Hi, here's the next machine. Our dealers supply cleaning contractors who look after malls, stations and exhibition halls, and the contractors can't fill their night shifts. They want a driverless floor scrubber that washes and dries in one pass, with a 650 mm cleaning path. It should do at least 2,000 m² an hour and run 3.5 hours on a charge. It has to carry 50 litres of clean water and take all of that back before it stops, without leaving wet tracks in the bends. We expect to build about 300 a year. We have a normal fabrication and machine shop with a paint line, and regular suppliers for mouldings, castings, extrusions, rubber, springs, drives and electronics.

It must fit through a 950 mm opening, be no longer than 1.1 m, and stay under 1.15 m high so people can see over it. Keep it under 200 kg dry for the tail lifts. Floors are wet, the detergent is alkaline, and there are ramps up to 5 degrees. The public will be around it. It must notice people and stairs, and anything it touches while creeping at 0.2 m/s mustn't feel more than 150 N. A broken sensor wire must stop it, not blind it. With a flat battery, one person must be able to push it away.

It charges at our existing 24 V wall dock, which gives 30 A through two contacts 56 mm apart, centred 265 mm above the floor. I want it full again in six hours. Cleaners change brushes and take off the drying tool without tools. A technician must be able to change the battery on site without taking the water tanks out.

---

**Speed, weight and the 1.1 m limit**

A 650 mm path needs 0.85 m/s for 2,000 m²/h. I choose 1.03 m/s, which gives 2,400 with no overlap between lanes. My mass estimate is 178 kg dry, or 228 kg with 50 kg of water. On a 5 degree ramp that pulls back with 228 × 9.81 × sin 5° = 195 N.

Length decides the layout. One 650 mm disc would make the brush deck about 325 mm longer than two discs of 325 side by side, and the machine would grow to 1.3 m. So there are two discs, turning against each other so that their torques cancel. Drive wheels amidships with a castor at each end would turn neatly. But a second castor with a 170 mm swing circle takes a 980 mm machine to 1.15 m. I put one castor under the nose, the brushes behind it, two driven wheels behind those, and the squeegee last. The wheels steer by their difference in speed.

The tanks could stand side by side and keep the machine lower. But then 490 N of water would move about 220 mm sideways during a run and shift some 210 N from one wheel to the other. I stack them on the centreline, dirty over clean, with the battery beneath them, over the axle.

**Drive**

Each 125 mm wheel has a 200 W planetary gearmotor rated 11 N m, 22 at peak. The pair pushes with 2 × 11 / 0.0625 = 352 N, or 704 N at peak. The ramp leaves 157 N at rated torque for rolling, brushes and blades.

I allow 900 N on a wheel. Its middle overhangs the outer of two 6004 bearings by 37 mm, so the 20 mm stainless axle sees 33 N m, or 42 MPa. The bearings sit in a turned aluminium housing behind a lip seal. The brakes are spring-applied, and a pull handle at the tail opens both by cable for pushing.

**Brushes that keep their pressure**

The deck hangs on parallel arms 200 mm long and rises 60 mm. If the actuator were pinned to it directly, the ram would set the height and the pressure would fade as the bristles wear. I give the pin a slot instead: the ram lifts the deck, then lets go, and the deck's own weight loads the brushes. Each brush has a 300 W gearmotor, 14 N m at 200 rpm. Rubber skirts hang in slots and ride up 11 mm as the deck sinks. The brushes twist off their drive plates by hand.

**Drying in a bend**

The squeegee is a curved aluminium core, 800 mm wide, with two rubber blades. It overlaps the brushes by about 75 mm a side. It swings 14 degrees each way about a pin 90 mm behind the axle, and springs centre it. A little further and it would meet a tyre. Its lift pin also runs in a slot, so small castors carry the squeegee over the foot of a ramp. Two star knobs in open slots release it. The suction hose bows sideways inside the tail, which gives the squeegee its slack.

**Shells and steel at 300 a year**

The body, lid and tanks are too large to justify injection tools, so they are rotationally moulded in polyethylene. That asks for generous radii and even walls, 5 mm on body and clean tank. The dirty tank also bears the fan's 12 kPa, which is about 2.3 kN on its 442 × 440 mm top. It gets 8 mm walls, moulded channels and a pipe as a prop between floor and top. The small black covers are injection moulded in ABS with 2.5 mm walls.

The chassis is laser-cut S235, welded and powder coated, with no press tools. Two 8 mm rails reach from the battery box to the castor. I allow a third of the weight on the castor and three times that at a kerb: 2.2 kN, or 1.1 kN a rail. At the rail's slimmest section, 31.5 mm deep and 137 mm from the wheel's contact, that is about 114 MPa against 235. The kerb's backward push, some 230 mm below, is not in that sum and has to be worked out. A rib across the box's 3 mm front wall spreads the thrust to its sides.

**Touch, stairs and broken wires**

The bumper slides 20 mm on two rods in acetal pads, against springs of about 1.5 N/mm each. They start at 32 N together and end at 92 N. Inductive switches look at steel tabs at rest and lose them after 3 mm, so a cut wire reads the same as a touch. That leaves 17 mm. On the level, 0.2 m/s is gone in 15 mm at rated torque, with 10 ms of delay. Running down a 5 degree ramp it would take about 31 mm, so the controller brakes with peak torque, which needs 11 mm. That takes a friction of 704 / 1,490 = 0.47 at the driven wheels, more as braking unloads them.

Lidar, sonars and cameras do the noticing and slow the robot near people. Laser sensors watch the floor 510 mm ahead of the castor. From full speed down the ramp, peak torque stops it in about 250 mm. The stop button breaks two channels, one to the contactor's coil and one to the motor drivers.

**Power and leads**

Work takes about 39 A: brushes 16, fan 15, wheels 5, electronics 3. A 25.6 V, 150 Ah pack lasts 150 / 39 = 3.8 h. Leads run in lanes over the battery, through edge-trimmed notches, to a frame of electronics in the dry front bay, with slack loops to the deck.

**Putting it together and getting back in**

The welded chassis takes castor, bumper, deck, squeegee arm and wheels. Then come tray, tanks and electronics. The battery slides in from the rear and a plate closes its box. The body is fitted out on the bench and lowered over everything. Fuses, strainer and battery plug are behind a door with four thumb screws. To change the battery, the technician uncouples and unbolts the body, lifts it off, takes the suction hose and the lift actuator's pin off the squeegee, undoes the rear plate and four screws under the pack, and draws it out; the tanks stay.

**Check against the brief**

- Path 650 mm: met, 651 over the bristles. There is 1 mm between the discs, so a centre stripe is to be looked for.
- 2,000 m²/h: met on paper, 2,400 without overlap. The tail ends 0.37 m behind the axle and may swing at only 0.2 m/s, so a half turn takes π × 0.37 / 0.2 = 6 s; 2,000 then needs lanes of about 30 m or more, or 55 m with 50 mm of overlap.
- 3.5 h: not shown. 3.8 h when new is an estimate, and the current is to be measured. An aged pack will eat that margin: once it holds less than 3.5 × 39 = 137 Ah, it must be replaced.
- 50 L clean: just missed, about 49 L. The tank must grow 10 mm taller: 542 × 430 × 10 mm adds 2.3 L.
- Taking it all back: missed. The dirty tank's float trips at about 42 L, so a full load relies on some water staying on the floor or drying. It must grow 80 mm taller, with float, fan intake and inlet as much higher: 80 mm × 0.17 m² adds 14 L, so it trips at 56. Up a 5 degree ramp the water stands 16 mm higher at the float, which then trips at 53, against 51 in the taller clean tank: to be measured. The body's roof, hatch and lid must rise 90 mm over both tanks, and their shape has to be worked out for that.
- Dry bends: to be tested, and missed on the spot: the brushes wet a radius of 461 mm, the blades reach about 450. The controller must stop the water and lift the brushes first. The squeegee has no roll joint; only the bend of its blades follows a floor that tilts sideways.
- Size: met, about 980 long, 850 wide over the guard rollers, 1,004 high over the lid hinges, or 1,094 with the taller tanks.
- Under 200 kg: not shown. The estimate of 178 kg leaves 22 kg for edges, scanner and taller tanks, whose mass is still to be worked out; to be weighed.
- 5 degree ramp: thrust met for travel; scrubbing uphill on a wet floor is to be tested.
- 150 N at 0.2 m/s: at the front bumper the springs give at most 92 N, if the tyres grip at peak torque. That is to be tested wet; with less grip the bumper needs more travel. Missed elsewhere: the bumper is only about 600 wide, and nothing yields at the brush deck, which is 672 wide, the wheel bulges or the tail, which rely on the sensors. The squeegee swings aside only when it is pushed at one end. Soft switching edges must go on deck, bulges, squeegee, tail and the grip above it, and yield another 17 mm below 150 N after switching, as the bumper does; they cost some width and length, and must not keep the charging contacts off the dock. The bumper does not stop the robot from full speed. A safety laser scanner must replace the lidar and stop the drives itself when someone is too near for the speed; its field has to be worked out for wet floors. It can't see behind or beside the tail, so the controller never lets the tail move backward or sideways faster than 0.2 m/s. The model that follows has no soft edges, safety scanner or taller tanks yet, and they must be in it before release.
- People and stairs: sensors fitted, to be tested.
- Broken wire: met for the bumper by its switching. The floor sensors' supply is pulsed to prove them. The soft edges must be wired so that a cut lead stops the robot too. For lidar, sonars and cameras the software stops the robot when data fail: to be tested.
- Pushing by hand: brakes release; effort to be tested. Without power, brushes and squeegee stay down: they need a hand lift, which isn't in the model yet.
- Dock and six hours: the contacts match, and 150 / 30 = 5 h plus the taper at the end. To be tested. The buyer must say whether the dock gives the 29 V this pack needs, and clears the grip, which overhangs the contacts by about 90 mm.
- Wet floors and alkali: sealed drives, coated or stainless steel. Strong alkali attacks bare aluminium, so squeegee core, wheel hubs and bearing housings are powder coated outside their fits, the hubs before their tyres are moulded on. The bare fits and the coating's life are to be tested.
- Tool-free brushes and squeegee: met for the brushes. The squeegee's knobs need no tool, but its hose must then hold on the spigot without a clamp: to be tested. The lead of its soft edge must unplug by hand.
- Battery without removing tanks: met, though the body has to come off. How one technician handles it and the 34 kg pack has to be worked out.

The spot I trust least is the battery box's front wall beside the rails. It gets a kerb test before release.

design.py (build123d, millimetres) builds the pieces and their assembly, and ends with product, the parts list, where each made piece names the folder of its shop programs. Part 1 of 5:

FILE: design.py
"""Autonomous floor scrubber, 650 mm twin disc. x runs from nose to tail, y to the robot's right, z up."""
from functools import cache
from math import asin, atan, cos, degrees, radians, sin, tan

from build123d import *


SIDES = (-1, 1)  # left, right
UP, DOWN, FORE, AFT, LEFT, RIGHT = (0, 0, 1), (0, 0, -1), (-1, 0, 0), (1, 0, 0), (0, -1, 0), (0, 1, 0)
CLEARANCE = {3: 3.4, 4: 4.5, 5: 5.5, 6: 6.6, 8: 9, 10: 11}
PITCH = {3: 0.5, 4: 0.7, 5: 0.8, 6: 1, 8: 1.25, 10: 1.5, 12: 1.75}
PILOT = {4: 3, 4.2: 3.2}  # for screws that cut their own thread in plastics
PLATE, THICK_PLATE, SHEET = 5, 8, 3

# Body: one rotational moulding
BODY_WALL = 5
BODY_EDGE = (10, 5.8)  # radius outside and inside: the powder gathers in the corners
HULL_Z = 560
# Half plan at HULL_Z, from nose to tail: x, y, radius of the corner, lean of the side that follows
HULL = [(-384, 0, 750, 5.7), (-352, 203, 85, 4.4), (-215, 262, 450, 3), (60, 285, 2200, 2.7), (390, 272, 75, 1), (404, 0, 2500, 1)]
SILL_Z, SIDE_SILL_Z, NOSE_SILL_Z, SHOULDER_Z = 160, 197, 225, 988
ROOF = [(-470, 900), (180, 974), (276, 956), (306, SHOULDER_Z), (580, SHOULDER_Z)]
SILL = [(580, 400), (368, SILL_Z), (-62, SILL_Z), (-112, SIDE_SILL_Z), (-238, SIDE_SILL_Z), (-318, NOSE_SILL_Z), (-470, NOSE_SILL_Z)]
RELIEF_DEPTH, BAND_RISE, WAIST_Z = 22, 12, 396
# A facet is given by three of its corners
RELIEF = [((-345, 244, 230), (-135, 232, 835), (-178, 246, 856)), ((-178, 246, 856), (147, 240, 892), (222, 260, 940)), ((250, 260, 930), (212, 254, 655), (257, 283, 408))]
BAND_Y, BAND_LEAN = 295, [22, 40, 45, 40, 45, 0]
BAND = [(-286, 120), (-47, 612), (118, 615), (125, 402), (-52, 402), (-226, 120)]
TAIL_X, TAIL_Z, TAIL_LEAN = 406, 215, 8.5  # the tail and the grip end in one plane
TAIL = [(TAIL_X + rise * tan(radians(TAIL_LEAN)), y, TAIL_Z + rise) for y, rise in ((0, 0), (100, 0), (0, 100))]
BULGE_Z = 327
BULGE = [((-74, 366, 160), (-98, 292, 160), (8, 358, 305)), ((-74, 370, 160), (8, 366, 305), (130, 378, 160)), ((130, 378, 160), (130, 371, 305), (340, 335, 160)),
         ((0, 360, 304), (0, 290, 320), (300, 360, 298)), TAIL]
GRIP = [((330, 236, 900), (330, 236, 1000), (520, 180, 1000)), ((395, 0, 855), (395, 200, 855), (506, 0, 948)), TAIL]
GRIP_EYE = [(422, 142), (466, 142), (466, -142), (422, -142)]
SLOT_Z = (362, 409)
SLOT = [(-480, 320), (-258, 320), (-316, 0), (-258, -320), (-480, -320)]
WAIST_PAD_Z = 385
WAIST_PAD = [(-392, 0), (-367, 156), (-344, 185), (-300, 0), (-344, -185), (-367, -156)]
HOSE_POCKET_Y, HOSE_POCKET = -244, [(280, 846), (280, 922), (400, 922), (400, 846)]
CONSOLE_X, CONSOLE_Z, CONSOLE_W = 416, (620, 780), 290
LEDGE_Z, RECESS_X, RECESS_LEAN, LINER_WALL = 621, -288, 3, 3.7
RECESS = [(-440, 266), (RECESS_X, 112), (RECESS_X, -112), (-440, -266)]
RECESS_SPREAD, LINER_GAP, LINER_CORNER = 3.9, 0.3, 7.5
LINER_SWELL = 0.35  # room for the formed wall, whose free side is not exact
WINDOW_X, WINDOW_Z, WINDOW_W, WINDOW_H, WINDOW_DEPTH = -370, 604, 376, 312, 40  # the recess is a liner welded into this window
# The roof is open over the brow, over the electronics, where a sealed cover shuts it, and over mouth and filler: front, back, width
BROW_GAP, BAY, HATCH, HATCH_Z, ROUTED_R = (-370, -280, WINDOW_W), (-252, -136, 340), (24, 244, 340), 905, 9
HATCH_Y = 45
ROOF_OPENINGS = [(Pos((front + back) / 2, y), back - front, width) for (front, back, width), y in ((BROW_GAP, 0), (BAY, 0), (HATCH, HATCH_Y))]
DOOR_Z, DOOR, DOOR_T, DOOR_OPENING, DOOR_SCREW_IN = 508, (380, 180), 2, (330, 152), 12
REAR_SONAR_Y, REAR_EYE_Y, RELEASE_Y = 200, 105, -105
FLOOR_OPENING = [(-388, 80), (-322, 96), (-292, 186), (-262, 228), (-150, 242), (382, 242)]
FLOOR_OPENING_Z, FLOOR_OPENING_R = 236, 16
EAR_X, EAR_Y, CROSS_BAR_X, CROSS_BOLT_Y = (70, 250), 318, -350, 110
BODY_BOLTS = [(x, side * EAR_Y, SILL_Z) for x in EAR_X for side in SIDES] + [(CROSS_BAR_X, side * CROSS_BOLT_Y, NOSE_SILL_Z) for side in SIDES]
SONAR_Z, SONAR_PITCH, SONAR_D, SONAR_BEZEL, SONAR_DEPTH, CORNER_R = 258, 25, 18, (56, 34, 4), 8, 88
SONAR_X = (-367, -180, 96)  # corner, band, bulge
SOCKET_X, SOCKET_Z = 302, 238
LEVEL_TUBE, LEVEL_Y, LEVEL_D, LEVEL_STEM = [(-266, 250), (-196, 388), (-146, 528)], 262, 16, 12
LEVEL_SCOOP_Y, LEVEL_SCOOP = 260, [(-220, 370), (-190, 600), (-84, 546), (-170, 370)]  # the band's edge is cut back behind the tube
DRAIN_X, DRAIN_Z, DRAIN_BORE, HOSE_D, HOSE_PITCH, HOSE_BEND = 84, 351, 32, 40, 8, 28
DRAIN_CLIPS, BULGE_CLIP, CLIP_RISE, HOSE_SAG, CUFF_AT, CUFF_L = [(288, 452), (301, 826)], (184, -306), 25, (180, 336), 22, 52
SCREEN_Y, CONSOLE_MID, SCREEN, SCREEN_HOLES = -35, 700, (170, 110, 16), (140, 80)
SWITCH_Y, STOP_Z, KEY_Z, SWITCH_HOLE = 100, 730, 670, 22.5
DOCK_Z, DOCK_HOLES, LEAD_HOLE = 265, 120, 12

# Covers
COVER_WALL, COVER_DRAFT, COVER_GAP, BOSS_D = 2.5, 3, 0.2, 9
PANEL = [(-146, 410), (-130, 484), (130, 484), (146, 410)]
PANEL_RISE, PANEL_EYE_Z, PANEL_EYE_D, PANEL_BOSS_Y = 13, 446, 10, 90
NOSE = [(-132, 224), (-132, 270), (132, 270), (132, 224), (66, 181), (-66, 181)]
NOSE_FACET = [(-428, 0, 247), (-413, 132, 247), (-418, 0, 347)]
NOSE_X, BEAK_RISE, NOSE_SONAR, NOSE_BOSS = -424, 12, (98, 247), (26, 240)
BEAK = [(-50, 187), (-62, 262), (62, 262), (50, 187)]
POD_Z, POD_DEPTH, POD_LEAN = 728, 44, [32, 3, 32, 25]
POD = [(-84, 0), (-92, 153), (92, 153), (84, 0)]
POD_NOTCH, POD_NOTCH_DEPTH = [(-12, 102), (-92, 166), (92, 166), (12, 102)], 16
POD_BOSSES = [(side * u, v) for u, v in ((36, 142), (52, 14)) for side in SIDES]
POD_CAMERA_V, POD_SPEAKER_V, POD_LEAD_V, MIC_V, LENS_D = 132, 62, 108, 86, 12
CAMERA, CAMERA_HOLES, SPEAKER, SPEAKER_HOLES = (40, 24, 20), 30, (50, 60, 30), 36
COOLER, COOLER_AT, COOLER_PCD, COOLER_BORE = (40, 40, 20), (47, 56), 45.3, 34
VENT_W, VENT_PITCH, VENT_ANGLE, VENT_COUNT, VENT_FIRST = 4, 11.5, 40, 7, 8
VENT_FIELD = [(12, 32), (12, 82), (54, 117), (48, 32)]
LAMP, LAMP_V, LAMP_RISE = (104, 18, 3), 80, 24
BROW_Z, BROW_SCREW, BROW_SLOPE_X, BROW_CHEEK_Z = (882, 911), (60, 897), -328, 858
BROW_BACK = RECESS_X + (BROW_Z[0] - LEDGE_Z) * tan(radians(RECESS_LEAN))
BROW = [(-361, -88), (-361, 88), (-340, 100), (-322, 160.5), (BROW_BACK, 112), (BROW_BACK, -112), (-322, -160.5), (-340, -100)]
LID_WALL, LID_GAP, LID_EDGE = 4, 1.5, 8
LID_TOP = [(-470, 918, 0), (-240, 954, 600), (130, 1002, 600), (220, 1002, 50), (248, SHOULDER_Z, 20)]
LID_HUMP_W, LID_HUMP = 184, [(-364, 918, 9), (-361, 947, 10), (-222, 968, 12), (-200, 938, 9)]
LID_RECESS_W, LID_RECESS = 104, [(-385, 900, 9), (-385, 936, 9), (-355, 930, 6), (-355, 900, 9)]
HINGE_X, HINGE_Y, HINGE = 306, (-150, 0, 150), (60, 104, 6, 16)  # length, width, leaf, barrel
HINGE_ROWS, HINGE_PITCH = (27, 43), 36  # two rows of screws a leaf take the hinge's friction with 120 N each at most
LID_OPEN = 80

# Chassis
FLOOR_Z, FLOOR_Y, BOX_X, BOX_Y, RAIL_FOOT_X, EAR_W = SILL_Z - THICK_PLATE, 221, (-10, 281), 214, -42, 44
BOX_FLANGE_Y, PLATE_SCREW_Y, PLATE_SCREW_Z = 238, 229, (180, 306)  # the rear plate is screwed to the box's flanges
LEAD_SLOT, LEAD_SLOT_AT = (46, 14), (245, 202)  # the wheels' leads rise beside the battery
BOX_RIB, BOX_RIB_Z = (26, 2 * BOX_Y - 24), 306
TRAY_Z, TRAY_X, TRAY_DROP, TAB_DROP, TAB_Y, TAB_SCREW_Y, TAB_SCREW_Z = 352, (-255, 309), 34, 100, (116, 154), 143, (262, 334)
FRAME_BAR_X, FRAME_BAR_Z = TRAY_X[0] + SHEET, (324, 345)  # its top under the cables, and the top of its ears
STRAP_X, STRAP_W, STRAP_T, STRAP_BOSS, STRAP_BOSS_Z, ANCHOR_Z, ANCHOR_W = (5, 262), 25, 1.5, (7, 12, 25), 222, 196, 20
WEB_NOTCH, NOTCH_DEPTH, POWER_NOTCH, POWER_NOTCH_DEPTH, REAR_TOWER_Y = (72, 130), 28, (-205, -55), 56, 146
REAR_TOP_Z = TRAY_Z - 1.5  # the rear plate slides in under the tray
TRAY_NOTCH_Y, TRAY_NOTCH_W, TRAY_NOTCH_DEPTH = 89, 54, 6  # the cables turn up round the tray's front edge here
RAIL_Y, NOSE_PLATE_Z, NOSE_PLATE_X, ARCH_Z, CROSS_BAR_W = 58, 128, (-394, -286), 275, 36
NOSE_PLATE_TOP = NOSE_PLATE_Z + THICK_PLATE
LIDAR_X, LIDAR_SEAT_Z, LIDAR_PLATE, LIDAR_HOLES, LIDAR_D = -352, 292, (66, 144), (44, 44), 52
BRIDGE, LUG_RISE, LUG_W, LUG_Y, PIN_D = (50, 2 * RAIL_Y), 13, 24, 11, 6
CASTOR_X, CASTOR_D, CASTOR_TRAIL, CASTOR_HOLES = -338, 100, 35, (80, 60)
DROP_SENSOR, DROP_SENSOR_HOLES = (-384, -96), 34
# Edge sensors look at the floor 510 ahead of the castor and 410 behind the axle, over both wheel tracks
EDGE_SENSOR, EDGE_HOLES = (20, 32, 12), 25.4
SENSOR_LUG, SENSOR_LUG_Y, EDGE_HEADING, EDGE_DIP = (26, 21), 128, 163, 22
TAIL_LUG, TAIL_LUG_Y, TAIL_LUG_Z, TAIL_HEADING, TAIL_DIP = (36, 36), 208, 207, 6, 40  # the lug's width and reach

# Wheels
AXLE_X, WHEEL_D, TYRE_W, RIM_D, CHEEK_Y, CHEEK_W = 150, 125, 50, 105, 158, 116
AXLE_Z = WHEEL_D / 2
# Along the axle, from the inner face of the cheek
AXLE_D, SLEEVE_D, BEARING_D, BEARING_W, BEARING_AT, SEAL_D, SEAL_W = 20, 25, 42, 12, (3, 54), 37, 7
SPIGOT_D, FLANGE_D, FLANGE_AT, NECK_D, HOUSING_L = 73, 104, 18, 52, 77
AXLE_END, HUB_AT, TYRE_AT, HUB_L, CAP_D = -30, 79, 72, 29, 84
GEARBOX_PCD, HOUSING_PCD, AXLE_KEYS = 62, 88, (-16, 94)
GEARBOX_L, MOTOR_L, BRAKE_L, ENCODER_L = 50, 40, 18, 12
KEY_W, KEY_L, KEY_DEPTH, KEYWAY_RISE = 6, 20, 3.5, 2.8  # DIN 6885
WASHER_T = 4  # DIN 6340
CAP_RING, CAP_GROOVE = (79, 3), (79.2, 113, 4)  # bore and cord; floor, place and width
GUARD_X, GUARD_Z = AXLE_X - FLANGE_D / 2, (25, 100)
RIM_GROOVES, RIM_GROOVE = (6, 22.5, 39), (RIM_D - 5, 5)  # from the tyre's inner face; floor and width

# Bumper: a run is a straight (length) or an arc (radius, angle), along the middle of the strip
BUMPER_X, BUMPER_Z, BUMPER_TRAVEL, BUMPER_RIM, BUMPER_SLANT = -448.5, (36, 124), 20, 22, 22
BUMPER_RUNS = [(612, -16), (5,), (147, -54), (54,)]
FACING_T, FACING_LIP, FACING_EDGE, FACING_SCREW_IN = 8, (16, 3), 9, 9  # the lip's width and thickness
GUIDE_Y, GUIDE_Z, GUIDE_L, GUIDE_W, BUMPER_LUG_X, SPRING_ROOM = 130, sum(BUMPER_Z) / 2, 110, 32, -418, 36  # the rods lie at half the band's height
GUIDE_PAD, PAD_HOLES, GUIDE_SLOT = (28, 44, 8), 32, (16, 11)  # the slots let the bumper yield at one end alone
PAD_X = BUMPER_LUG_X + SPRING_ROOM, BUMPER_LUG_X + GUIDE_L + 0.2  # the outer faces of the front and the rear pad
GUIDE_LUG_X = PAD_X[0] + GUIDE_PAD[2], PAD_X[1] - GUIDE_PAD[2] - THICK_PLATE
PROX, PROX_RANGE, PROX_GAP, PROX_WINDOW, PROX_TAB = (-370, 171), 4, 1.5, (32, 22), (16, 38)  # the tab's length behind the window, and its width

# Brush deck
BRUSH_X, BRUSH_Y, BRUSH_D, BRISTLE_H, BRUSH_TOP = -100, 163, 325, 26, 42
DECK_R, DECK_Z, RIM_H, RIM_T = 173, 86, 34, 2
SKIRT_T, SKIRT_FOOT, SKIRT_FLOAT, SKIRT_PLAY, SKIRT_PIN_D = 3, 2, 11, 0.8, 6  # the skirts hang in slots, and ride up as the bristles wear
MOTOR_PLATE_X, MOTOR_PLATE_Y = (-235, -52), 260
RIM_START, RIM_END, RIM_RETURN_R, RIM_TAIL, RIM_SCREWS, RIM_PAIR = 33, 33, 80, 51, (-15, 38, 89), 11  # screws: degrees from straight ahead
DECK_TOP, GEAR_FLANGE, BRUSH_MOTOR = DECK_Z + SHEET + PLATE, (150, 28), (115, 130)
MOTOR_PCD, NOZZLE_R, BOSS_TOP, DRIVE_PLATE_D, LUG_R, LUG_D, LUG_TURN = 124, 95, 84, 106, 42, 12, 32
FINGER_ROOT, FINGER_SLIT, DETENT_AT, DETENT_R, DETENT_RISE = -58, 4, 4, 4, 0.3  # places in degrees from the lug's seat
CUSHION, GUTTER = (36, 64, 4), (12, 8, 6)  # bore, outside, thickness; half width, depth, lip
ARM_L, ARM_W, ARM_PIVOT_X, ARM_PIVOT_Z, DECK_LIFT = 200, 26, -300, (172, 222), 60
ARM_DROOP = degrees(asin(DECK_LIFT / 2 / ARM_L))
PIVOT_D, PIVOT_BUSH_L = 10, 10
TOWER_X, TOWER_Z = ARM_PIVOT_X + ARM_L * cos(radians(ARM_DROOP)), [z - DECK_LIFT / 2 for z in ARM_PIVOT_Z]
ACTUATOR_L, ACTUATOR_STROKE, EYE_D, ACTUATOR_TOP_Z = 155, 50, 6.4, TRAY_Z - THICK_PLATE - LUG_RISE  # the length is from eye to eye, run in
DECK_ACTUATOR_X, DECK_PIN, DECK_FLOAT, FLOAT_FOOT = -52, (-183, 188), 30, (-145, -93)

# Squeegee
REAR_BLADE, FRONT_BLADE = (378, 720, 35, 4), (334, 950, 25, 3)  # x of the apex and radius of the face on the core, half angle, thickness
CORE_Z, CORE_H, CORE_HALF, STRAP_H = 35, 20, 400, 31
BEAM_Z, BLADE_SCREW_Z = CORE_Z + CORE_H, CORE_Z + CORE_H / 2
REAR_SCREWS, FRONT_SCREWS, BLADE_NOTCHES = (5.5, 17, 28.5), (7, 18), (3.5, 11, 21)  # degrees from the middle
BLADE_THREAD = 13
SPIGOT_X, SUCTION_D, SUCTION_BORE, SPIGOT_L = 356, 38, 32, 45
KNOB, BEAM_SCREWS, ROLLER, ROLLER_D = (345, 135), [(336, 180), (292, 315)], (259, 385), 80
BLADE_CASTOR, BLADE_CASTOR_D, BLADE_CASTOR_TRAIL, CASTOR_ARM = (414, 75), 32, 12, (56, 24)
LAY_OVER = 7  # the blades are drawn unbent: the squeegee sinks this far onto its castors, which lays the rear lip over by 32 to 42 degrees
LIFT_PIVOT, HANGER_Y, SWING_X, SWING_RANGE, SWING_Z, HEAD_Z, HEAD_X = (55, 128), 23, 240, 14, BEAM_Z + PLATE, 100, (222, 324)
HANGER_SHOULDER = 12  # ISO 7379; longer than the bush, which floats on it as the welded widths of arm and hangers stray
SWING_PIN_D, POST_D, POST_R, POST_PLAY, SPRING_X, SPRING_Y, SPRING_Z = 16, 22, 62, 1.5, (234, 312), 75, 84
SPRING_POST, KNOB_STUD = (8, 25), 30
LIFT_ACTUATOR, SQUEEGEE_LIFT, SQUEEGEE_FLOAT, LUG_OVERHANG = (308, 85), 35, 32, 16
LIFT_TOP_Z = REAR_TOP_Z - THICK_PLATE - LUG_RISE
LIFT_PIN_Z = LIFT_TOP_Z - ACTUATOR_L - SQUEEGEE_LIFT

# Tanks, fan and electrics
TANK_WALL, RECOVERY_WALL = 5, 8  # the recovery tank bears the fan's full suction
TANK_R, TANK_W, TANK_END_X, TANK_RIB = 20, 2 * (BOX_Y + 2 * SHEET), TRAY_X[1] - SHEET - 4, (20, 40)
TANK_FLUTE = (60, 6)  # radius, depth
CLEAN_X, CLEAN_Z, FLOOR_RIBS = -250, (TRAY_Z + SHEET, 587), [(-60, 6), (120, 6)]
RECOVERY_X, RECOVERY_Z = -140, (CLEAN_Z[1], 930)
GULLY, FRONT_RIB, REAR_RIB = (-52, 12), (695, 20), (758, 20)  # middle and depth of the channels across the recovery tank
SUMP_X, SUMP_DEPTH, SUMP_PLAY = (230, 250), 12, 3  # the step down to the sump, which runs along its rear wall
PROP_D, PROP_Z, NICHE_R, NICHE_DRAFT, TRAY_PLAY = 40, (RECOVERY_Z[0] + 1, RECOVERY_Z[1] - 4), 36, 2, 6
MOUTH_X, MOUTH_D, SEAL_H, SEAL_SQUEEZE = 134, 160, 12, 4
WELL_WALL, WELL_Z, WELL_BEAD = 3, RECOVERY_Z[1] + 9, (15, 12)  # width and height of the seal's bead, which the tank squeezes by a quarter
FILL, FILL_D, FILL_TOP, OUTLET, OUTLET_D, PUMP, VALVE = (104, 167), 63, 954, (-205, 170), 24, (-205, -160), (-205, 0)
PUMP_HOLES, VALVE_HOLES, PUMP_FOOT, HOSE_Z = (60, 70), 50, 5, 315
BUSHING_WALL, BUSHING_LIP = 2, 2  # the rubber that seals each fitting in its port
FAN_Y, FAN_Z, FAN_PCD, AIR_STUB, COUPLING_L = 75, 835, 156, 32, 40
HORN = (-52, -90, 36)  # the end of the fan's outlet: to its left, up, and out from its flange
EXHAUST, EXHAUST_D, EXHAUST_TOP = (RECOVERY_X - BUSHING_LIP - HORN[2], FAN_Y - HORN[0]), 50, 612
INLET_Z, TANK_DRAIN, FLOAT_Y, FLOAT_Z, FLOAT_D = 876, (-182, 599.5), 128, (400, 845), 16
FRAME_X, FRAME_TOP, FRAME_LIP, FRAME_ARCH_Z, FRAME_SLOT = TRAY_X[0] - SHEET, 880, 18, 400, (598, 250, 24)
FAN_END_D, FAN_NOTCH_W, TRAY_LIP_Y, TRAY_LIP_Z, FRONT_LIP_Z = 60, 112, (-160, 110), 622, 398
BOARD, BOARD_AT, BOARD_HOLES, BOARD_LIFT = (180, 110, 1.6), (40, 676), (170, 100), 10
CASE, CASE_FOOT, CASE_HOLES, CASE_DRAFT, CASE_BOSS_H = (218, 132, 41), -60, (194, 100), 2, 16
PLUG_PITCH, PLUG_ROWS = 14, {-42: ("supply", "stop", "release", "contactor", "feedback", "charger", "pump", "valve", "left lamp", "right lamp", "clean", "recovery"),
                             42: ("CAN", "computer", "battery", "sonar", "left bumper", "right bumper", "drop", "left front", "right front", "left rear", "right rear", "drivers")}
PLUGS = {name: ((k - (len(row) - 1) / 2) * PLUG_PITCH, v) for v, row in PLUG_ROWS.items() for k, name in enumerate(row)}
# Boxes on the frame, on the rear plate and on the tray's lip: y, z, (width, height, depth); their screws pass through feet at both ends
TRACTION_DRIVER, TOOL_DRIVER = (78, 510, (130, 110, 22)), (-78, 510, (130, 110, 22))
COMPUTER, CONVERTER = (-80, 810, (130, 100, 40)), (-112, 680, (50, 90, 28))
FUSE_BOX, CONTACTOR, FOOT, FOOT_T = (-123, 500, (66, 100, 45)), (-150, 232, (60, 70, 62)), 12, 3
STUD, POST, BOOT_WALL, CONTACTOR_STUDS = (8, 12), (18, 18), 4, 40  # diameter and height of the terminals of contactor and battery, each over lug and nut
BATTERY, BATTERY_X, BATTERY_FEET, BATTERY_FEET_X = (272, 384, 170), 134, (170, 230), 35
BATTERY_PLUG, PLUG_NOSE, PLUG_HOLES, PLUG_POLES, BATTERY_PLUG_AT = (54.5, 79.5, 25.4), 29.5, 28.6, 25.4, (-56, 505)  # SB175 housing
STRAINER_AT, STRAINER_HOLES = (66, 548), 68


# ================================================================ modelling helpers
def at(point, way=UP, x_dir=None):
    return Location(Plane(point, x_dir=x_dir, z_dir=way))


def upright(y, thickness):
    """The place of a plate that is drawn in side view and reaches from y to the right."""
    return Location(Plane.XZ.offset(-y - thickness))


def pair(y, thickness):
    return [upright(-y - thickness, thickness), upright(y, thickness)]


def circle_of(diameter, count, first=0):
    return [(diameter / 2 * cos(radians(first + k * 360 / count)), diameter / 2 * sin(radians(first + k * 360 / count))) for k in range(count)]


def corners_of(length, width):
    return [(a * length / 2, b * width / 2) for a in SIDES for b in SIDES]


def both_sides(half):
    return half + [(x, -y) for x, y in half[::-1] if y]


def mirrored(points):
    return [(x, side * y) for x, y in points for side in SIDES]


def outline(points):
    """A polygon as a sketch of its own; a third number rounds that corner."""
    with BuildSketch(mode=Mode.PRIVATE) as shape:
        area = sum(a[0] * b[1] - a[1] * b[0] for a, b in zip(points, points[1:] + points[:1]))
        Polygon(*[p[:2] for p in (points if area > 0 else points[::-1])], align=None)
        for x, y, *radius in points:
            if radius and radius[0]:
                fillet(shape.vertices().sort_by_distance((x, y))[0], radius[0])
    return shape.sketch


def holes(diameter, places):
    """Takes round holes out of the sketch in hand."""
    with Locations(*places):
        Circle(diameter / 2, mode=Mode.SUBTRACT)


def turned(profile):
    """A profile of (diameter, z), revolved about z."""
    with BuildPart() as part:
        with BuildSketch(Plane.XZ):
            add(outline([(d / 2, z) for d, z in profile]))
        revolve(axis=Axis.Z)
    return part.part


def rod(diameter, low, high, place=Location()):
    return place * Solid.make_cylinder(diameter / 2, high - low, Plane.XY.offset(low))


def block(length, width, low, high, place=Location()):
    return place * Solid.make_box(length, width, high - low, Plane((-length / 2, -width / 2, low)))


def rods(diameter, low, high, spots):
    return [rod(diameter, low, high, Pos(*xy)) for xy in spots]


def cut(*tools):
    add(list(tools), mode=Mode.SUBTRACT)


def blind_thread(size, depth, place):
    """A tapped hole that goes down from its place, with the tap drill's hole and point below it."""
    core, drilled = size - PITCH[size], depth + 3 * PITCH[size]
    return place * turned([(0, 1), (size, 1), (size, -depth), (core, -depth), (core, -drilled), (0, -drilled - 0.3 * core)])


def sunk_hole(size, head, depth, place):
    """A countersunk clearance hole that goes down from its place."""
    return place * turned([(0, 2), (head, 2), (head, 0), (CLEARANCE[size], (CLEARANCE[size] - head) / 2), (CLEARANCE[size], -depth), (0, -depth)])


def creases(shape, where):
    """The edges at which two faces still meet at an angle."""
    beside = {}
    for face in shape.faces():
        for edge in face.edges():
            beside.setdefault(edge, []).append(face)
    return [e for e, f in beside.items() if len(f) == 2 and where(e) and f[0].normal_at(e @ 0.5).get_angle(f[1].normal_at(e @ 0.5)) > 2]


def within(low, high):
    return lambda edge: all(a < v < b for a, v, b in zip(low, edge @ 0.5, high))


def blend(builder, radius, where=lambda edge: True):
    fillet(creases(builder.part, where), radius)


def inner(radius, wall):
    """The radius behind an outside edge: melted powder leaves none smaller than its wall."""
    return max(radius - wall, wall)


def moved_in(points, amounts):
    """A clockwise polygon with each side moved inward by its amount."""
    sides = []
    for a, b, d in zip(points, points[1:] + points[:1], amounts):
        n = (Vector(b) - Vector(a)).normalized().cross(Vector(0, 0, 1))
        sides.append((n.X, n.Y, n.dot(Vector(a)) + d))
    return [((c * t - u * b) / (a * t - s * b), (a * u - s * c) / (a * t - s * b)) for (a, b, c), (s, t, u) in zip(sides[-1:] + sides, sides)]


def frustum(plane, points, leans, low, high, inset=0, radii=None):
    """A clockwise outline on a plane, drawn from low to high; each side leans in by its angle, each corner has its radius."""
    ends = [[plane.from_local_coords((*p, h)) for p in moved_in(points, [h * tan(radians(a)) + inset / cos(radians(a)) for a in leans])] for h in (low, high)]
    rims = [*ends, *([ends[0][k - 1], ends[0][k], ends[1][k], ends[1][k - 1]] for k in range(len(points)))]
    solid = Solid(Shell([Face(Wire.make_polygon(rim)) for rim in rims]))
    for k, radius in enumerate(radii or []):
        a, b, c = (Vector(points[(k + j) % len(points)]) for j in (-1, 0, 1))
        middle = (ends[0][k] + ends[1][k]) / 2
        if radius:
            solid = solid.fillet(radius - inset if (b - a).cross(c - b).Z < 0 else radius + inset, [min(solid.edges(), key=lambda e: (e @ 0.5 - middle).length)])
    return solid


def profiled(points, half_width, inset=0):
    """A clockwise side view of (x, z, corner radius), drawn out to both sides."""
    corners, rounded = [p[:2] for p in points], []
    for k, (x, z) in enumerate(moved_in(corners, [inset] * len(corners))):
        a, b, c = (Vector(corners[(k + j) % len(corners)]) for j in (-1, 0, 1))
        rounded.append((x, z, points[k][2] and (inner(points[k][2], inset) if (b - a).cross(c - b).Z < 0 else points[k][2] + inset)))
    with BuildPart() as part:
        with BuildSketch(Plane.XZ):
            add(outline(rounded))
        extrude(amount=half_width - inset, both=True)
    return part.part


def faceted(low, high, facets, heart, inset=0):
    """A block between two corners, cut back to the facets that lie round its heart."""
    solid = Solid.make_box(*(b - a - 2 * inset for a, b in zip(low, high)), Plane(Vector(low) + Vector(inset, inset, inset)))
    for a, b, c in facets:
        normal = (Vector(b) - Vector(a)).cross(Vector(c) - Vector(a))
        solid = solid.split(Plane(a, z_dir=normal if normal.dot(Vector(a) - Vector(heart)) > 0 else -normal).offset(-inset), Keep.BOTTOM)
    return solid


def seat(solid, start, way):
    """The place where a line first meets a solid: z points out of it, x lies level."""
    point, normal = min(solid.find_intersection_points(Axis(start, way)), key=lambda hit: (hit[0] - Vector(start)).length)
    return at(point, normal, Vector(UP).cross(normal))


def walk(start, heading, runs, offset=0):
    """The edges of a run of straights and arcs, moved to their left by offset."""
    point, edges = Vector(start), []
    for run in runs:
        way, left = (Vector(1, 0).rotate(Axis.Z, heading + turn) for turn in (0, 90))
        first = point + left * offset
        if len(run) == 1:
            point += way * run[0]
            edges.append(Edge.make_line(first, first + way * run[0]))
        else:
            centre = point + left * (run[0] if run[1] > 0 else -run[0])
            edges.append(Edge.make_three_point_arc(*(centre + (first - centre).rotate(Axis.Z, run[1] * share) for share in (0, 0.5, 1))))
            point, heading = centre + (point - centre).rotate(Axis.Z, run[1]), heading + run[1]
    return edges


def whole_path(apex, runs):
    """A path that is symmetric about the middle, from its left end to its right; the runs are those of the right half."""
    edge = walk(apex, 90, runs)[-1]
    (radius, angle), *rest = runs
    return ((edge @ 1).X, -(edge @ 1).Y), 90 - sum(run[1] for run in runs if len(run) == 2), [*rest[::-1], (radius, 2 * angle), *rest]


def ribbon(path, right, left):
    """The face between two offsets of a path."""
    a, b = walk(*path, right), walk(*path, left)
    face = Face(Wire([*a, Edge.make_line(a[-1] @ 1, b[-1] @ 1), *b, Edge.make_line(b[0] @ 0, a[0] @ 0)]))
    return face if face.normal_at().Z > 0 else -face


def flange(place, width, reach, thickness=SHEET):
    """A square bend of one thickness' radius with its leg. It starts at its place on the inner face, runs out along x and rises along z."""
    with BuildPart() as bend:
        with BuildSketch(Plane.XZ):
            add(ribbon(((0, 0), 0, [(thickness, 90), (reach - 2 * thickness,)]), -thickness, 0))
        extrude(amount=width / 2, both=True)
    return place * bend.part


def pipe(points, radius, outside, bore):
    """A round pipe through the points, bent at each to the radius."""
    with BuildPart() as part:
        with BuildLine() as path:
            FilletPolyline(*points, radius=radius)
        with BuildSketch(Plane(points[0], z_dir=Vector(points[1]) - Vector(points[0]))):
            Circle(outside / 2)
            Circle(bore / 2, mode=Mode.SUBTRACT)
        sweep(path=path.wire())
    return part.part


def pad(length, width, radius, low, high, place=Location()):
    """A block with rounded upright edges."""
    with BuildPart() as part:
        with BuildSketch(Plane.XY.offset(low)):
            RectangleRounded(length, width, radius)
        extrude(amount=high - low)
    return place * part.part


def spot(path, offset, run, share, z):
    """A place on a path: z points to its left, x along it."""
    edge = walk(*path, offset)[run]
    return at(edge @ share + Vector(0, 0, z), Vector(UP).cross(edge % share), edge % share)


# ================================================================ standard parts
SOCKET_HEAD = {3: (5.5, 2.5), 4: (7, 3), 5: (8.5, 4), 6: (10, 5), 8: (13, 6)}  # diameter, key
BUTTON_HEAD = {3: (5.7, 1.65, 2), 4: (7.6, 2.2, 2.5), 5: (9.5, 2.75, 3), 6: (10.5, 3.3, 4)}  # diameter, height, key
SUNK_HEAD = {5: (11.2, 3.1, 3)}  # diameter, height, key
NUT = {4: (7, 3.2, 5), 5: (8, 4.7, 6.2), 8: (13, 6.8, 9.2), 10: (16, 5, 5), 12: (18, 6, 6)}  # across flats, height of the hexagon, height
CLINCH = {4: (5.4, 7.9), 5: (6.4, 8.7)}  # hole, body


def hexagon(across, low, high):
    with BuildPart() as prism:
        with BuildSketch(Plane.XY.offset(low)):
            RegularPolygon(across / 2, 6, major_radius=False)
        extrude(amount=high - low)
    return prism.part


def screw(size, length, head, key):
    with BuildPart() as part:
        add(turned([(0, -length), (size - 0.8, -length), (size, 0.4 - length), *head, (0, head[-1][1])]))
        cut(hexagon(key, head[-1][1] - 0.45 * size, head[-1][1]))
    return part.part


@cache
def socket_screw(size, length):
    head, key = SOCKET_HEAD[size]
    return screw(size, length, [(size, 0), (head, 0), (head, 0.9 * size), (0.9 * head, size)], key)


@cache
def button_screw(size, length):
    head, height, key = BUTTON_HEAD[size]
    return screw(size, length, [(size, 0), (head, 0), (head, 0.15 * height), (0.85 * head, 0.55 * height), (0.5 * head, height)], key)


@cache
def sunk_screw(size, length):
    head, height, key = SUNK_HEAD[size]
    return screw(size, length, [(size, -height), (head, 0)], key)


@cache
def thread_cutter(size, length, sunk):
    """A cross-recessed screw that cuts its own thread."""
    head = [(size, -size / 2), (2 * size, 0)] if sunk else [(size, 0), (1.9 * size, 0), (1.9 * size, 0.5 * size), (1.2 * size, 0.8 * size)]
    top = head[-1][1]
    with BuildPart() as part:
        add(turned([(0, -length), (0.2 * size, -length), (size, size - length), *head, (0, top)]))
        cut(block(size, size / 5, top - size / 3, top), block(size / 5, size, top - size / 3, top))
    return part.part


@cache
def nut(size):
    across, flats, height = NUT[size]
    with BuildPart() as part:
        add([hexagon(across, 0, flats), rod(0.92 * across, 0, height)])
        cut(rod(size, 0, height))
    return part.part


@cache
def ring(bore, outside, height):
    return turned([(bore, 0), (outside, 0), (outside, height), (bore, height)])


@cache
def shoulder_screw(shoulder, length):
    """ISO 7379; the shoulder stands on z = 0."""
    thread, reach, head, height, key = {8: (6, 11, 13, 5.5, 4), 10: (8, 13, 16, 7, 5), 16: (12, 18, 24, 11, 8)}[shoulder]
    fit, top = shoulder - 0.04, length + 0.2
    with BuildPart() as part:
        add(turned([(0, -reach), (thread - 1, -reach), (thread, 0.5 - reach), (thread, 0), (fit, 0), (fit, top), (head, top), (head, top + height - 0.6), (head - 1.2, top + height), (0, top + height)]))
        cut(hexagon(key, top + 0.4 * height, top + height))
    return part.part


def make_skirt_screw():
    """A low-head shoulder screw; the shoulder stands on z = 0."""
    fit, top = SKIRT_PIN_D - 0.04, SKIRT_T + SKIRT_PLAY + RIM_T + 0.2
    return screw(5, 6, [(5, 0), (fit, 0), (fit, top), (10, top), (10, top + 1.8), (8.6, top + 2.5)], 3)


def make_thumb_screw():  # DIN 464
    with BuildPart() as part:
        add(turned([(0, -16), (4, -16), (5, -15.5), (5, 0), (10, 0), (10, 7.5), (19, 7.5), (20, 8), (20, 11), (19, 11.5), (0, 11.5)]))
        cut(*rods(1, 7, 12, circle_of(20.2, 30)))
    return part.part


@cache
def flanged_bush(bore, length):
    return turned([(bore + 0.03, 1), (bore + 8, 1), (bore + 8, 0), (bore + 2, 0), (bore + 2, 1.8 - length), (bore + 1.4, 1 - length), (bore + 0.03, 1 - length)])


def clinch_stud(size, length):
    """Its head lies flush in the sheet's far face, on z = 0."""
    return turned([(0, 0), (size, 0), (size, length - 0.6), (size - 1.2, length), (0, length)])


def clinch_nut(size):
    """Its body lies on the sheet's far face, z = 0."""
    shank, body = CLINCH[size]
    return turned([(size, 2), (body, 2), (body, 0), (shank, 0), (shank, -0.9), (size, -0.9)])


def key_shape(length, height):
    with BuildPart() as key:
        with BuildSketch():
            SlotOverall(length, KEY_W)
        extrude(amount=height)
    return key.part


def key_place(z):
    """Where a key lies in a shaft along z."""
    return at((AXLE_D / 2 - KEY_DEPTH, 0, z), AFT, UP)


def keyway(low, high):
    return block(AXLE_D / 2 + KEYWAY_RISE, KEY_W, low, high, Pos((AXLE_D / 2 + KEYWAY_RISE) / 2, 0))


def make_e_clip():
    with BuildPart() as clip:
        with BuildSketch():
            Circle(4.5)
            Circle(2, mode=Mode.SUBTRACT)
            add(outline([(0, -1.7), (2, -1.7), (5, -2.4), (5, 2.4), (2, 1.7), (0, 1.7)]), mode=Mode.SUBTRACT)
        extrude(amount=0.7)
    return clip.part


TEE_NUT_D, TEE_NUT_THREAD, RIVET_NUT_D, RIVET_NUT_HEAD, RIVET_NUT_THREAD, SEALED_NUT_THREAD = 11, (-4.5, 5.5), 7, 10, (-6.8, -12.3), (-9, -17)


def make_tee_nut():
    """Pressed into a moulded wall from the inside; the flange lies on z = 0."""
    low, high = TEE_NUT_THREAD
    return turned([(8, high), (12, high), (12, 2), (22, 2), (22, 0), (TEE_NUT_D, 0), (TEE_NUT_D, low + 0.5), (TEE_NUT_D - 1, low), (8, low)])


def make_rivet_nut():
    """M5, at its set length; the countersunk head lies flush with z = 0, so that what is screwed on bears on the wall."""
    neck, end = RIVET_NUT_THREAD
    return turned([(5.6, 0), (RIVET_NUT_HEAD, 0), (RIVET_NUT_D, (RIVET_NUT_D - RIVET_NUT_HEAD) / 2), (RIVET_NUT_D, end + 0.4), (RIVET_NUT_D - 0.8, end), (5, end), (5, neck), (5.6, neck)])


def rivet_nut_seat(place):
    return place * turned([(0, 2), (RIVET_NUT_HEAD, 2), (RIVET_NUT_HEAD, 0), (RIVET_NUT_D, (RIVET_NUT_D - RIVET_NUT_HEAD) / 2), (RIVET_NUT_D, -8), (0, -8)])


def make_sealed_nut():
    """M5, closed at its end; the seal under its head lies on z = 0."""
    neck, end = SEALED_NUT_THREAD
    return turned([(5.6, BUSHING_LIP), (11, BUSHING_LIP), (11, 0), (RIVET_NUT_D, 0), (RIVET_NUT_D, end - 1.5), (RIVET_NUT_D - 1, end - 2), (0, end - 2), (0, end), (5, end), (5, neck), (5.6, neck)])


def barb(diameter, place):
    """The bead on a stub that ends at its place and lies along its z."""
    return place * turned([(diameter - 1, 0), (diameter, 0), (diameter + 1, 2), (diameter + 1, 2.7), (diameter - 1, 2.7)])


def port_for(stub):
    return stub + 2 * BUSHING_WALL


@cache
def make_bushing(stub):
    """Drawn free: it grips the stub and swells into the port. Its lip lies on z = 0."""
    bore, seat_d, end = round(0.97 * stub, 1), round(1.025 * port_for(stub), 1), -TANK_WALL
    return turned([(bore, BUSHING_LIP), (stub + 10, BUSHING_LIP), (stub + 10, 0), (seat_d, 0), (seat_d, end + 0.6), (seat_d - 1.2, end), (bore, end)])


# ================================================================ body, lid and covers
@cache
def hull(inset=0):
    plan = HULL + [(x, -y, r, 0) for x, y, r, _ in HULL[-2:0:-1]]
    leans = [row[3] for row in HULL[:-1]]
    return frustum(Plane.XY.offset(HULL_Z), [row[:2] for row in plan], leans + leans[::-1], 150 - HULL_Z, 1030 - HULL_Z, inset, [row[2] for row in plan])


@cache
def waist_pad(inset=0):
    front, corner = HULL[0][3], HULL[1][3]
    return frustum(Plane.XY.offset(HULL_Z), WAIST_PAD, [front, corner, 0, 0, corner, front], 150 - HULL_Z, WAIST_PAD_Z - HULL_Z, inset, [HULL[0][2], 25, 0, 0, 0, 25])


@cache
def bulge(w=0):
    with BuildPart() as part:
        add(faceted((-200, -60, 100), (500, 420, BULGE_Z), BULGE, (100, 0, 200), w))
        blend(part, 1500 - w, within((100, 300, 110), (160, 419, 290)))
        blend(part, 100 - w, within((380, 300, 110), (460, 419, 290)))
        blend(part, 18 - w, within((-199, -50, 110), (499, 419, 400)))
    return part.part

@cache
def body_skin(w=0):
    """The moulded outside of the body, or with w its inside."""
    with BuildPart() as relief:
        add(faceted((-440, 20, 100), (470, 400, 1000), RELIEF, (0, 300, 600), -w))
        add(faceted((60, -20, 100), (470, 400, WAIST_Z), [], None, -w))
        blend(relief, 16 + w, within((-430, 200, 420), (400, 395, 995)))
        blend(relief, 16 - w, within((100, 200, WAIST_Z - 1), (460, 395, WAIST_Z + 6)))
    with BuildPart() as band:
        add(frustum(Plane.XZ.offset(-BAND_Y), BAND, [-a for a in BAND_LEAN], -18, 70, w, [0, 16, 16, 16, 16, 0]))
        add(hull(w - BAND_RISE), mode=Mode.INTERSECT)
        blend(band, 12 - w, within((-500, 270, 156), (300, 330, 700)))
    with BuildPart() as grip:
        add(faceted((300, -60, 700), (560, 300, 1015 + w), GRIP, (400, 0, 980), w))
        blend(grip, 30 - w, within((480, 0, 930), (530, 150, 965)))
        blend(grip, 22 - w, within((310, 170, 710), (559, 299, 1010)))
    with BuildPart() as slot:
        add(frustum(Plane.XY, SLOT, [0] * 5, SLOT_Z[0] - w, SLOT_Z[1] + w, -w, [0, 0, 700, 0, 0]))
        blend(slot, 8 + w, within((-330, -310, 0), (-250, 310, 500)))
    with BuildPart() as console:
        corners = [(side * CONSOLE_W / 2, CONSOLE_Z[k]) for side, k in ((-1, 0), (-1, 1), (1, 1), (1, 0))]
        add(frustum(Plane.YZ.offset(CONSOLE_X), corners, [35] * 4, -40, -w, w, [20] * 4))
        blend(console, 12 - w, within((CONSOLE_X - 6, -300, 500), (450, 300, 900)))
    with BuildPart() as pocket:
        add(frustum(Plane.XZ.offset(-HOSE_POCKET_Y), HOSE_POCKET, [-15] * 4, -w, 40, -w, [14] * 4))
        blend(pocket, 6 + w, within((200, HOSE_POCKET_Y - 1, 800), (450, 0, 960)))
    with BuildPart() as scoop:
        add(frustum(Plane.XZ.offset(-LEVEL_SCOOP_Y), LEVEL_SCOOP, [0, 25, 22, 45], -45, w, -w, [0, 0, 14, 14]))
        blend(scoop, 6 + w, within((-202, 250, 300), (0, LEVEL_SCOOP_Y + 1, 620)))
    outside = within((-500, 0.1, 156), (600, 500, 1005))
    flank = lambda edge: outside(edge) and abs((edge @ 0.5).Z - WAIST_PAD_Z) > 0.1
    floor = hull(w + RELIEF_DEPTH)
    with BuildPart() as skin:
        add([hull(w), waist_pad(w)])
        split(bisect_by=Plane.XZ, keep=Keep.BOTTOM)
        blend(skin, 20 + w, within((-450, 100, 200), (-300, 250, 350)))
        cut(relief.part)
        add(floor)
        split(bisect_by=Plane.XZ, keep=Keep.BOTTOM)
        blend(skin, 8 + w, lambda edge: flank(edge) and floor.shell().distance_to(edge @ 0.5) < 0.1)
        blend(skin, 12 - w, flank)
        cut(slot.part)
        blend(skin, BODY_EDGE[w > 0], outside)
        add([band.part, grip.part, console.part])
        split(bisect_by=Plane.XZ, keep=Keep.BOTTOM)
        blend(skin, 8 + w, outside)
        add(bulge(w))
        split(bisect_by=Plane.XZ, keep=Keep.BOTTOM)
        blend(skin, 8 + w, outside)
        cut(frustum(Plane.XY, GRIP_EYE, [0] * 4, 800, 1100, -w, [18] * 4))
        blend(skin, 11 - w, outside)
        add(frustum(Plane.XZ, ROOF + SILL, [0] * 12, -450, 50, w, [0, 120, 20, 14, 0, 0, 40, 30, 30, 40, 40, 0]), mode=Mode.INTERSECT)
        blend(skin, BODY_EDGE[w > 0], within((-500, 0.1, 800), (600, 500, 1005)))
        blend(skin, BODY_EDGE[w > 0], outside)
        mirror(about=Plane.XZ)
        cut(pocket.part)
        blend(skin, inner(7, w), within((260, -300, 820), (420, -230, 940)))
        cut(scoop.part)
        blend(skin, inner(7, w), within((-230, 240, 300), (-50, 300, 620)))
    return skin.part


def leaning(x, z, lean):
    """A place in the middle that faces forward and leans back; its y points up."""
    return at((x, 0, z), (-cos(radians(lean)), 0, sin(radians(lean))), LEFT)


def recess_wall(z):
    return leaning(RECESS_X + (z - LEDGE_Z) * tan(radians(RECESS_LEAN)), z, RECESS_LEAN)


WINDOW, POD_PLACE, NOSE_PLANE = leaning(WINDOW_X, WINDOW_Z, TAIL_LEAN), recess_wall(POD_Z), Plane(leaning(NOSE_X, 0, 0))
POD_SEAT = POD_PLACE * Pos(0, 0, LINER_SWELL)
SCREEN_PLACE, STOP_PLACE, KEY_PLACE = (at((CONSOLE_X, y, z), AFT, RIGHT) for y, z in ((SCREEN_Y, CONSOLE_MID), (SWITCH_Y, STOP_Z), (SWITCH_Y, KEY_Z)))
DOCK_PLACE = at((TAIL_X + (DOCK_Z - TAIL_Z) * tan(radians(TAIL_LEAN)), 0, DOCK_Z), (cos(radians(TAIL_LEAN)), 0, -sin(radians(TAIL_LEAN))), RIGHT)
HINGE_HOLES = [(row, side * HINGE_PITCH / 2) for row in HINGE_ROWS for side in SIDES]
HINGE_SCREWS = [[Pos(HINGE_X + leaf * u, y + v, SHOULDER_Z) for y in HINGE_Y for u, v in HINGE_HOLES] for leaf in SIDES]  # lid, body
HINGE_Z = SHOULDER_Z + HINGE[3] / 2
BROW_SCREWS = [recess_wall(BROW_SCREW[1]) * Pos(side * BROW_SCREW[0], 0) for side in SIDES]
SONAR_EYES = [(side * SONAR_PITCH / 2, 0) for side in SIDES]
REAR_EYE, RELEASE_PLACE, *REAR_SONARS = (DOCK_PLACE * Pos(y, SONAR_Z - DOCK_Z) for y in (REAR_EYE_Y, RELEASE_Y, -REAR_SONAR_Y, REAR_SONAR_Y))
COOLERS, COOLER_SCREWS = [Pos(side * COOLER_AT[0], COOLER_AT[1]) for side in SIDES], circle_of(COOLER_PCD, 2, 45)
ROOF_SLOPE = degrees(atan((ROOF[1][1] - ROOF[0][1]) / (ROOF[1][0] - ROOF[0][0])))
BAY_PLACE = Pos(sum(BAY[:2]) / 2, 0, ROOF[0][1] + (sum(BAY[:2]) / 2 - ROOF[0][0]) * tan(radians(ROOF_SLOPE))) * Rot(0, -ROOF_SLOPE, 0)
TAIL_R, TAIL_BEND = HULL[-1][2], degrees(atan((HULL[-1][0] - HULL[-2][0]) / HULL[-2][1]))
DOOR_PATH = whole_path((0, 0), [(TAIL_R, TAIL_BEND), (DOOR[0] / 2 - TAIL_R * radians(TAIL_BEND),)])
DOOR_SCREWS = [spot(DOOR_PATH, 0, run, share, end * (DOOR[1] / 2 - DOOR_SCREW_IN)) * Pos(way * DOOR_SCREW_IN, 0) * Rot(180, 0, 0) for run, share, way in ((0, 0, 1), (-1, 1, -1)) for end in SIDES]


@cache
def flank_seat(x, side, z):
    return seat(body_skin().solid(), (x, 450 * side, z), (0, -side, 0))


@cache
def front_seat(y, z):
    return seat(body_skin().solid(), (-500, y, z), AFT)


@cache
def bulge_seat():
    return seat(body_skin().solid(), (*BULGE_CLIP, DRAIN_Z), DOWN)


@cache
def door_place():
    return Pos(seat(body_skin().solid(), (500, 0, DOOR_Z), FORE).position) * Rot(0, -HULL[-1][3], 0)


def sonar_seats(xs):
    return [flank_seat(x, side, SONAR_Z) for x in xs for side in SIDES]


def cover_screws():
    """Where the screws of panel and nose lie sunk in the body's inner face."""
    spots = [(side * y, z) for y, z in ((PANEL_BOSS_Y, PANEL_EYE_Z), NOSE_BOSS) for side in SIDES]
    return [at(front_seat(*spot).position + (BODY_WALL - 0.6, 0, 0), AFT) for spot in spots]


def body_holes():
    """The holes that are drilled in the body from outside: place and diameter."""
    eye = front_seat(0, PANEL_EYE_Z)
    groups = [([place * Pos(*xy) for place in sonar_seats(SONAR_X) + REAR_SONARS for xy in SONAR_EYES], SONAR_D),
              ([flank_seat(SOCKET_X, -1, SOCKET_Z)], SWITCH_HOLE),
              ([flank_seat(DRAIN_X, -1, DRAIN_Z)], port_for(DRAIN_BORE)),
              ([at(flank_seat(x, 1, z).position, RIGHT) for x, z in LEVEL_TUBE[::2]], LEVEL_STEM),
              ([at(bolt, DOWN) for bolt in BODY_BOLTS], TEE_NUT_D),
              ([at((LIDAR_X, 0, SLOT_Z[0] - BODY_WALL), DOWN)], LIDAR_D + 4),
              ([eye, REAR_EYE], LENS_D + 2),
              ([front_seat(side * NOSE_SONAR[0], NOSE_SONAR[1]) for side in SIDES] + [SCREEN_PLACE], LEAD_HOLE),
              ([DOCK_PLACE], 2 * LEAD_HOLE),
              ([eye * Pos(0, side * CAMERA_HOLES / 2) for side in SIDES] + [SCREEN_PLACE * Pos(*xy) for xy in corners_of(*SCREEN_HOLES)], CLEARANCE[4]),
              ([REAR_EYE * Pos(side * CAMERA_HOLES / 2, 0) for side in SIDES], CLEARANCE[4]),
              ([DOCK_PLACE * Pos(side * DOCK_HOLES / 2, 0) for side in SIDES], CLEARANCE[5]),
              ([STOP_PLACE, KEY_PLACE, RELEASE_PLACE], SWITCH_HOLE)]
    return [(place, diameter) for places, diameter in groups for place in places]


def body_nuts():
    """The rivet nuts for the hinges, the drain hose's clips and the service door."""
    return HINGE_SCREWS[1] + [flank_seat(x, -1, z) for x, z in DRAIN_CLIPS] + [bulge_seat()] + [door_place() * place for place in DOOR_SCREWS]


def floor_opening():
    return outline([(x, y, FLOOR_OPENING_R) for x, y in both_sides(FLOOR_OPENING)])


def make_body():
    with BuildPart() as body:
        add(body_skin())
        cut(body_skin(BODY_WALL))
        with BuildSketch(Plane.XY.offset(FLOOR_OPENING_Z)):
            add(floor_opening())
        extrude(amount=-100, mode=Mode.SUBTRACT)
        cut(*[pad(length, width, ROUTED_R, HATCH_Z, 1010, middle) for middle, length, width in ROOF_OPENINGS])
        cut(pad(*DOOR_OPENING, ROUTED_R, -4 * BODY_WALL, BODY_WALL, at(door_place().position, AFT, RIGHT)))
        cut(pad(WINDOW_W, WINDOW_H + 24, ROUTED_R, -WINDOW_DEPTH, 40, WINDOW * Pos(0, WINDOW_H / 2 + 12)))
        cut(*[rod(diameter, -2 * BODY_WALL, 4, place) for place, diameter in body_holes()])
        cut(*[sunk_hole(4, 12, 10, place * Pos(0, 0, 2)) for place in cover_screws()], *map(rivet_nut_seat, body_nuts()))
    return body.part


def make_service_door():
    with BuildPart() as door:
        with BuildSketch():
            add(ribbon(DOOR_PATH, -DOOR_T, 0))
        extrude(amount=DOOR[1] / 2, both=True)
        cut(*[rod(CLEARANCE[6], -1, DOOR_T + 1, place) for place in DOOR_SCREWS])
    return door.part


BAY_COVER_T, BAY_COVER_Z, BAY_WEB = 1.5, -3, 4


def bay_pad(grow, low, high):
    front, back, width = BAY
    return pad(back - front + 2 * grow, width + 2 * grow, ROUTED_R + grow, low, high)


def make_bay_cover():
    return bay_pad(-BAY_WEB, 0, BAY_COVER_T)


def make_bay_seal():
    """Drawn free. A glazing strip: its lower lip snaps under the roof's edge, and its inner groove grips the cover."""
    top, bottom, groove = LID_GAP - 0.3, -BODY_WALL - 1.5, BAY_COVER_Z + BAY_COVER_T
    with BuildPart() as seal:
        add([bay_pad(6, 0, top), bay_pad(0, -BODY_WALL, 0), bay_pad(2.4, bottom, -BODY_WALL)])
        cut(bay_pad(-BAY_WEB - 4, bottom, top), bay_pad(-BAY_WEB - 0.3, BAY_COVER_Z, groove), bay_pad(-BAY_WEB - 1.5, groove, top))
    return seal.part


def well_form(inset):
    """It narrows downward from the hatch's edge by half a degree."""
    (middle, length, width), top = ROOF_OPENINGS[2], ROOF[1][1]
    corners = [(a * length / 2, b * width / 2) for a, b in ((-1, -1), (-1, 1), (1, 1), (1, -1))]
    return middle * frustum(Plane.XY.offset(top), corners, [-0.5] * 4, WELL_Z - top - 5 * (inset > 0), 20, inset, [ROUTED_R] * 4)


def over_the_roof():
    return frustum(Plane.XZ, ROOF[::-1] + [(ROOF[0][0], 1100), (ROOF[-1][0], 1100)], [0] * 7, -450, 450, 0, [0, 14, 20, 120, 0, 0, 0])


def make_hatch_well():
    """Welded into the hatch, it reaches down to the tank. What is spilt in it can leave only to the right, down the tank's flank."""
    with BuildPart() as well:
        add(well_form(0))
        cut(well_form(WELL_WALL), over_the_roof())
    return well.part


def make_well_seal():
    """Drawn free. It grips the well's front, left and rear wall; its hollow bead is drawn solid"""
    (middle, length, width), (bead_w, bead_h), centre = ROOF_OPENINGS[2], WELL_BEAD, 0.3 + WELL_WALL / 2

    def band(reach, low, high):
        return pad(length - 2 * (centre - reach), width - 2 * (centre - reach), ROUTED_R - centre + reach, low, high, middle) \
            - pad(length - 2 * (centre + reach), width - 2 * (centre + reach), max(ROUTED_R - centre - reach, 1), low, high, middle)

    with BuildPart() as seal:
        add(band(bead_w / 2, WELL_Z - bead_h, WELL_Z + 8))
        cut(band(WELL_WALL / 2 - 0.2, WELL_Z, WELL_Z + 8))
        split(bisect_by=Plane.XZ.offset(TANK_R - TANK_W / 2), keep=Keep.TOP)
    return seal.part


@cache
def liner_form(w=0):
    """The hull with the front recess, seen from the window."""
    with BuildPart() as recess:
        add(frustum(Plane.XY.offset(LEDGE_Z), RECESS, [-RECESS_SPREAD, -RECESS_LEAN, -RECESS_SPREAD, 0], -w, 450, -w))
        blend(recess, 10 + w, within((-430, -260, 600), (-200, 260, 1000)))
    with BuildPart() as form:
        add(hull(w))
        cut(recess.part)
        blend(form, 7 - w, within((-430, -200, 600), (-280, 200, 1020)))
    return WINDOW.inverse() * form.part


def liner_holes():
    """Place and diameter."""
    small = [*POD_BOSSES, *[(side * span / 2, v) for span, v in ((CAMERA_HOLES, POD_CAMERA_V), (SPEAKER_HOLES, POD_SPEAKER_V)) for side in SIDES]]
    air = [(POD_PLACE * cooler * Pos(*xy), diameter) for cooler in COOLERS for spots, diameter in (([(0, 0)], COOLER_BORE), (COOLER_SCREWS, CLEARANCE[4])) for xy in spots]
    return [(POD_PLACE * Pos(*uv), CLEARANCE[4]) for uv in small] + [(POD_PLACE * Pos(0, POD_LEAD_V), 2 * LEAD_HOLE - 4)] + [(place, CLEARANCE[5]) for place in BROW_SCREWS] + air


def liner_corner(side):
    """Where a lower corner of the liner is nipped off, to clear the window's round corner."""
    corner = WINDOW * Pos(side * WINDOW_W / 2, 0, -30)
    return Location(corner.position) * Location((0, 0, 0), POD_PLACE.orientation) * Rot(0, 0, 45)


def make_liner():
    with BuildPart() as liner:
        add(liner_form())
        cut(liner_form(LINER_WALL))
        add(block(WINDOW_W - 2 * LINER_GAP, WINDOW_H - 2 * LINER_GAP, -120, 40, Pos(0, WINDOW_H / 2)), mode=Mode.INTERSECT)
        cut(*[block(1.5 * LINER_CORNER, 1.5 * LINER_CORNER, -20, 20, WINDOW.inverse() * liner_corner(side)) for side in SIDES])
        cut(*[rod(diameter, -8, 2, WINDOW.inverse() * place) for place, diameter in liner_holes()])
    return liner.part


def cored_boss(place, height, pilot):
    """A screw boss that rises from its place, and its pilot hole; both have half a degree of draft."""
    draft = height / 100
    return place * Solid.make_cone(BOSS_D / 2, BOSS_D / 2 + draft, height), place * Solid.make_cone(pilot / 2 + 0.15, pilot / 2 + 0.15 - draft, height)


def add_bosses(places, pilot, outside, inside):
    for place in places:
        boss, hole = cored_boss(place, 45, pilot)
        add(boss & outside)
        cut(hole & inside)


@cache
def pod_skin(w=0):
    with BuildPart() as pod:
        add(frustum(Plane.XY, POD, POD_LEAN, -w, POD_DEPTH - w, w, [14, 6, 6, 14]))
        blend(pod, 5 - w, within((-99, -9, POD_DEPTH - 4), (99, 160, 60)))
        with BuildPart(mode=Mode.SUBTRACT) as notch:
            add(frustum(Plane.XY.offset(POD_DEPTH), POD_NOTCH, [-12] * 4, -POD_NOTCH_DEPTH - w, 10, -w, [8, 0, 0, 8]))
            blend(notch, 2 + w, within((-99, 90, 0), (99, 160, POD_DEPTH - POD_NOTCH_DEPTH + 1)))
    return pod.part


def lamp_seats():
    """On the pod's flanks; x runs along the lamp."""
    return [seat(pod_skin().solid(), (side * 120, LAMP_V, LAMP_RISE), (-side, 0, 0)) for side in SIDES]


def make_pod():
    with BuildPart() as pod:
        add(pod_skin())
        cut(pod_skin(COVER_WALL))
        add_bosses([Pos(*uv) for uv in POD_BOSSES], PILOT[4.2], pod_skin(COVER_WALL / 2), pod_skin(COVER_WALL))
        with BuildSketch(Plane.XY.offset(POD_DEPTH)):
            with Locations(*[(0, VENT_FIRST + k * VENT_PITCH) for k in range(VENT_COUNT)]):
                Rectangle(160, VENT_W, rotation=VENT_ANGLE)
            add(outline(VENT_FIELD), mode=Mode.INTERSECT)
            mirror(about=Plane.YZ)
            with Locations((0, MIC_V)):
                Circle(2)
        extrude(amount=-COVER_WALL, mode=Mode.SUBTRACT)
        cut(rod(LENS_D + 1, 20, POD_DEPTH, Pos(0, POD_CAMERA_V)))
        cut(*[rod(5, 10, POD_DEPTH, Pos(place.position.X, place.position.Y)) for place in lamp_seats()])
    return pod.part
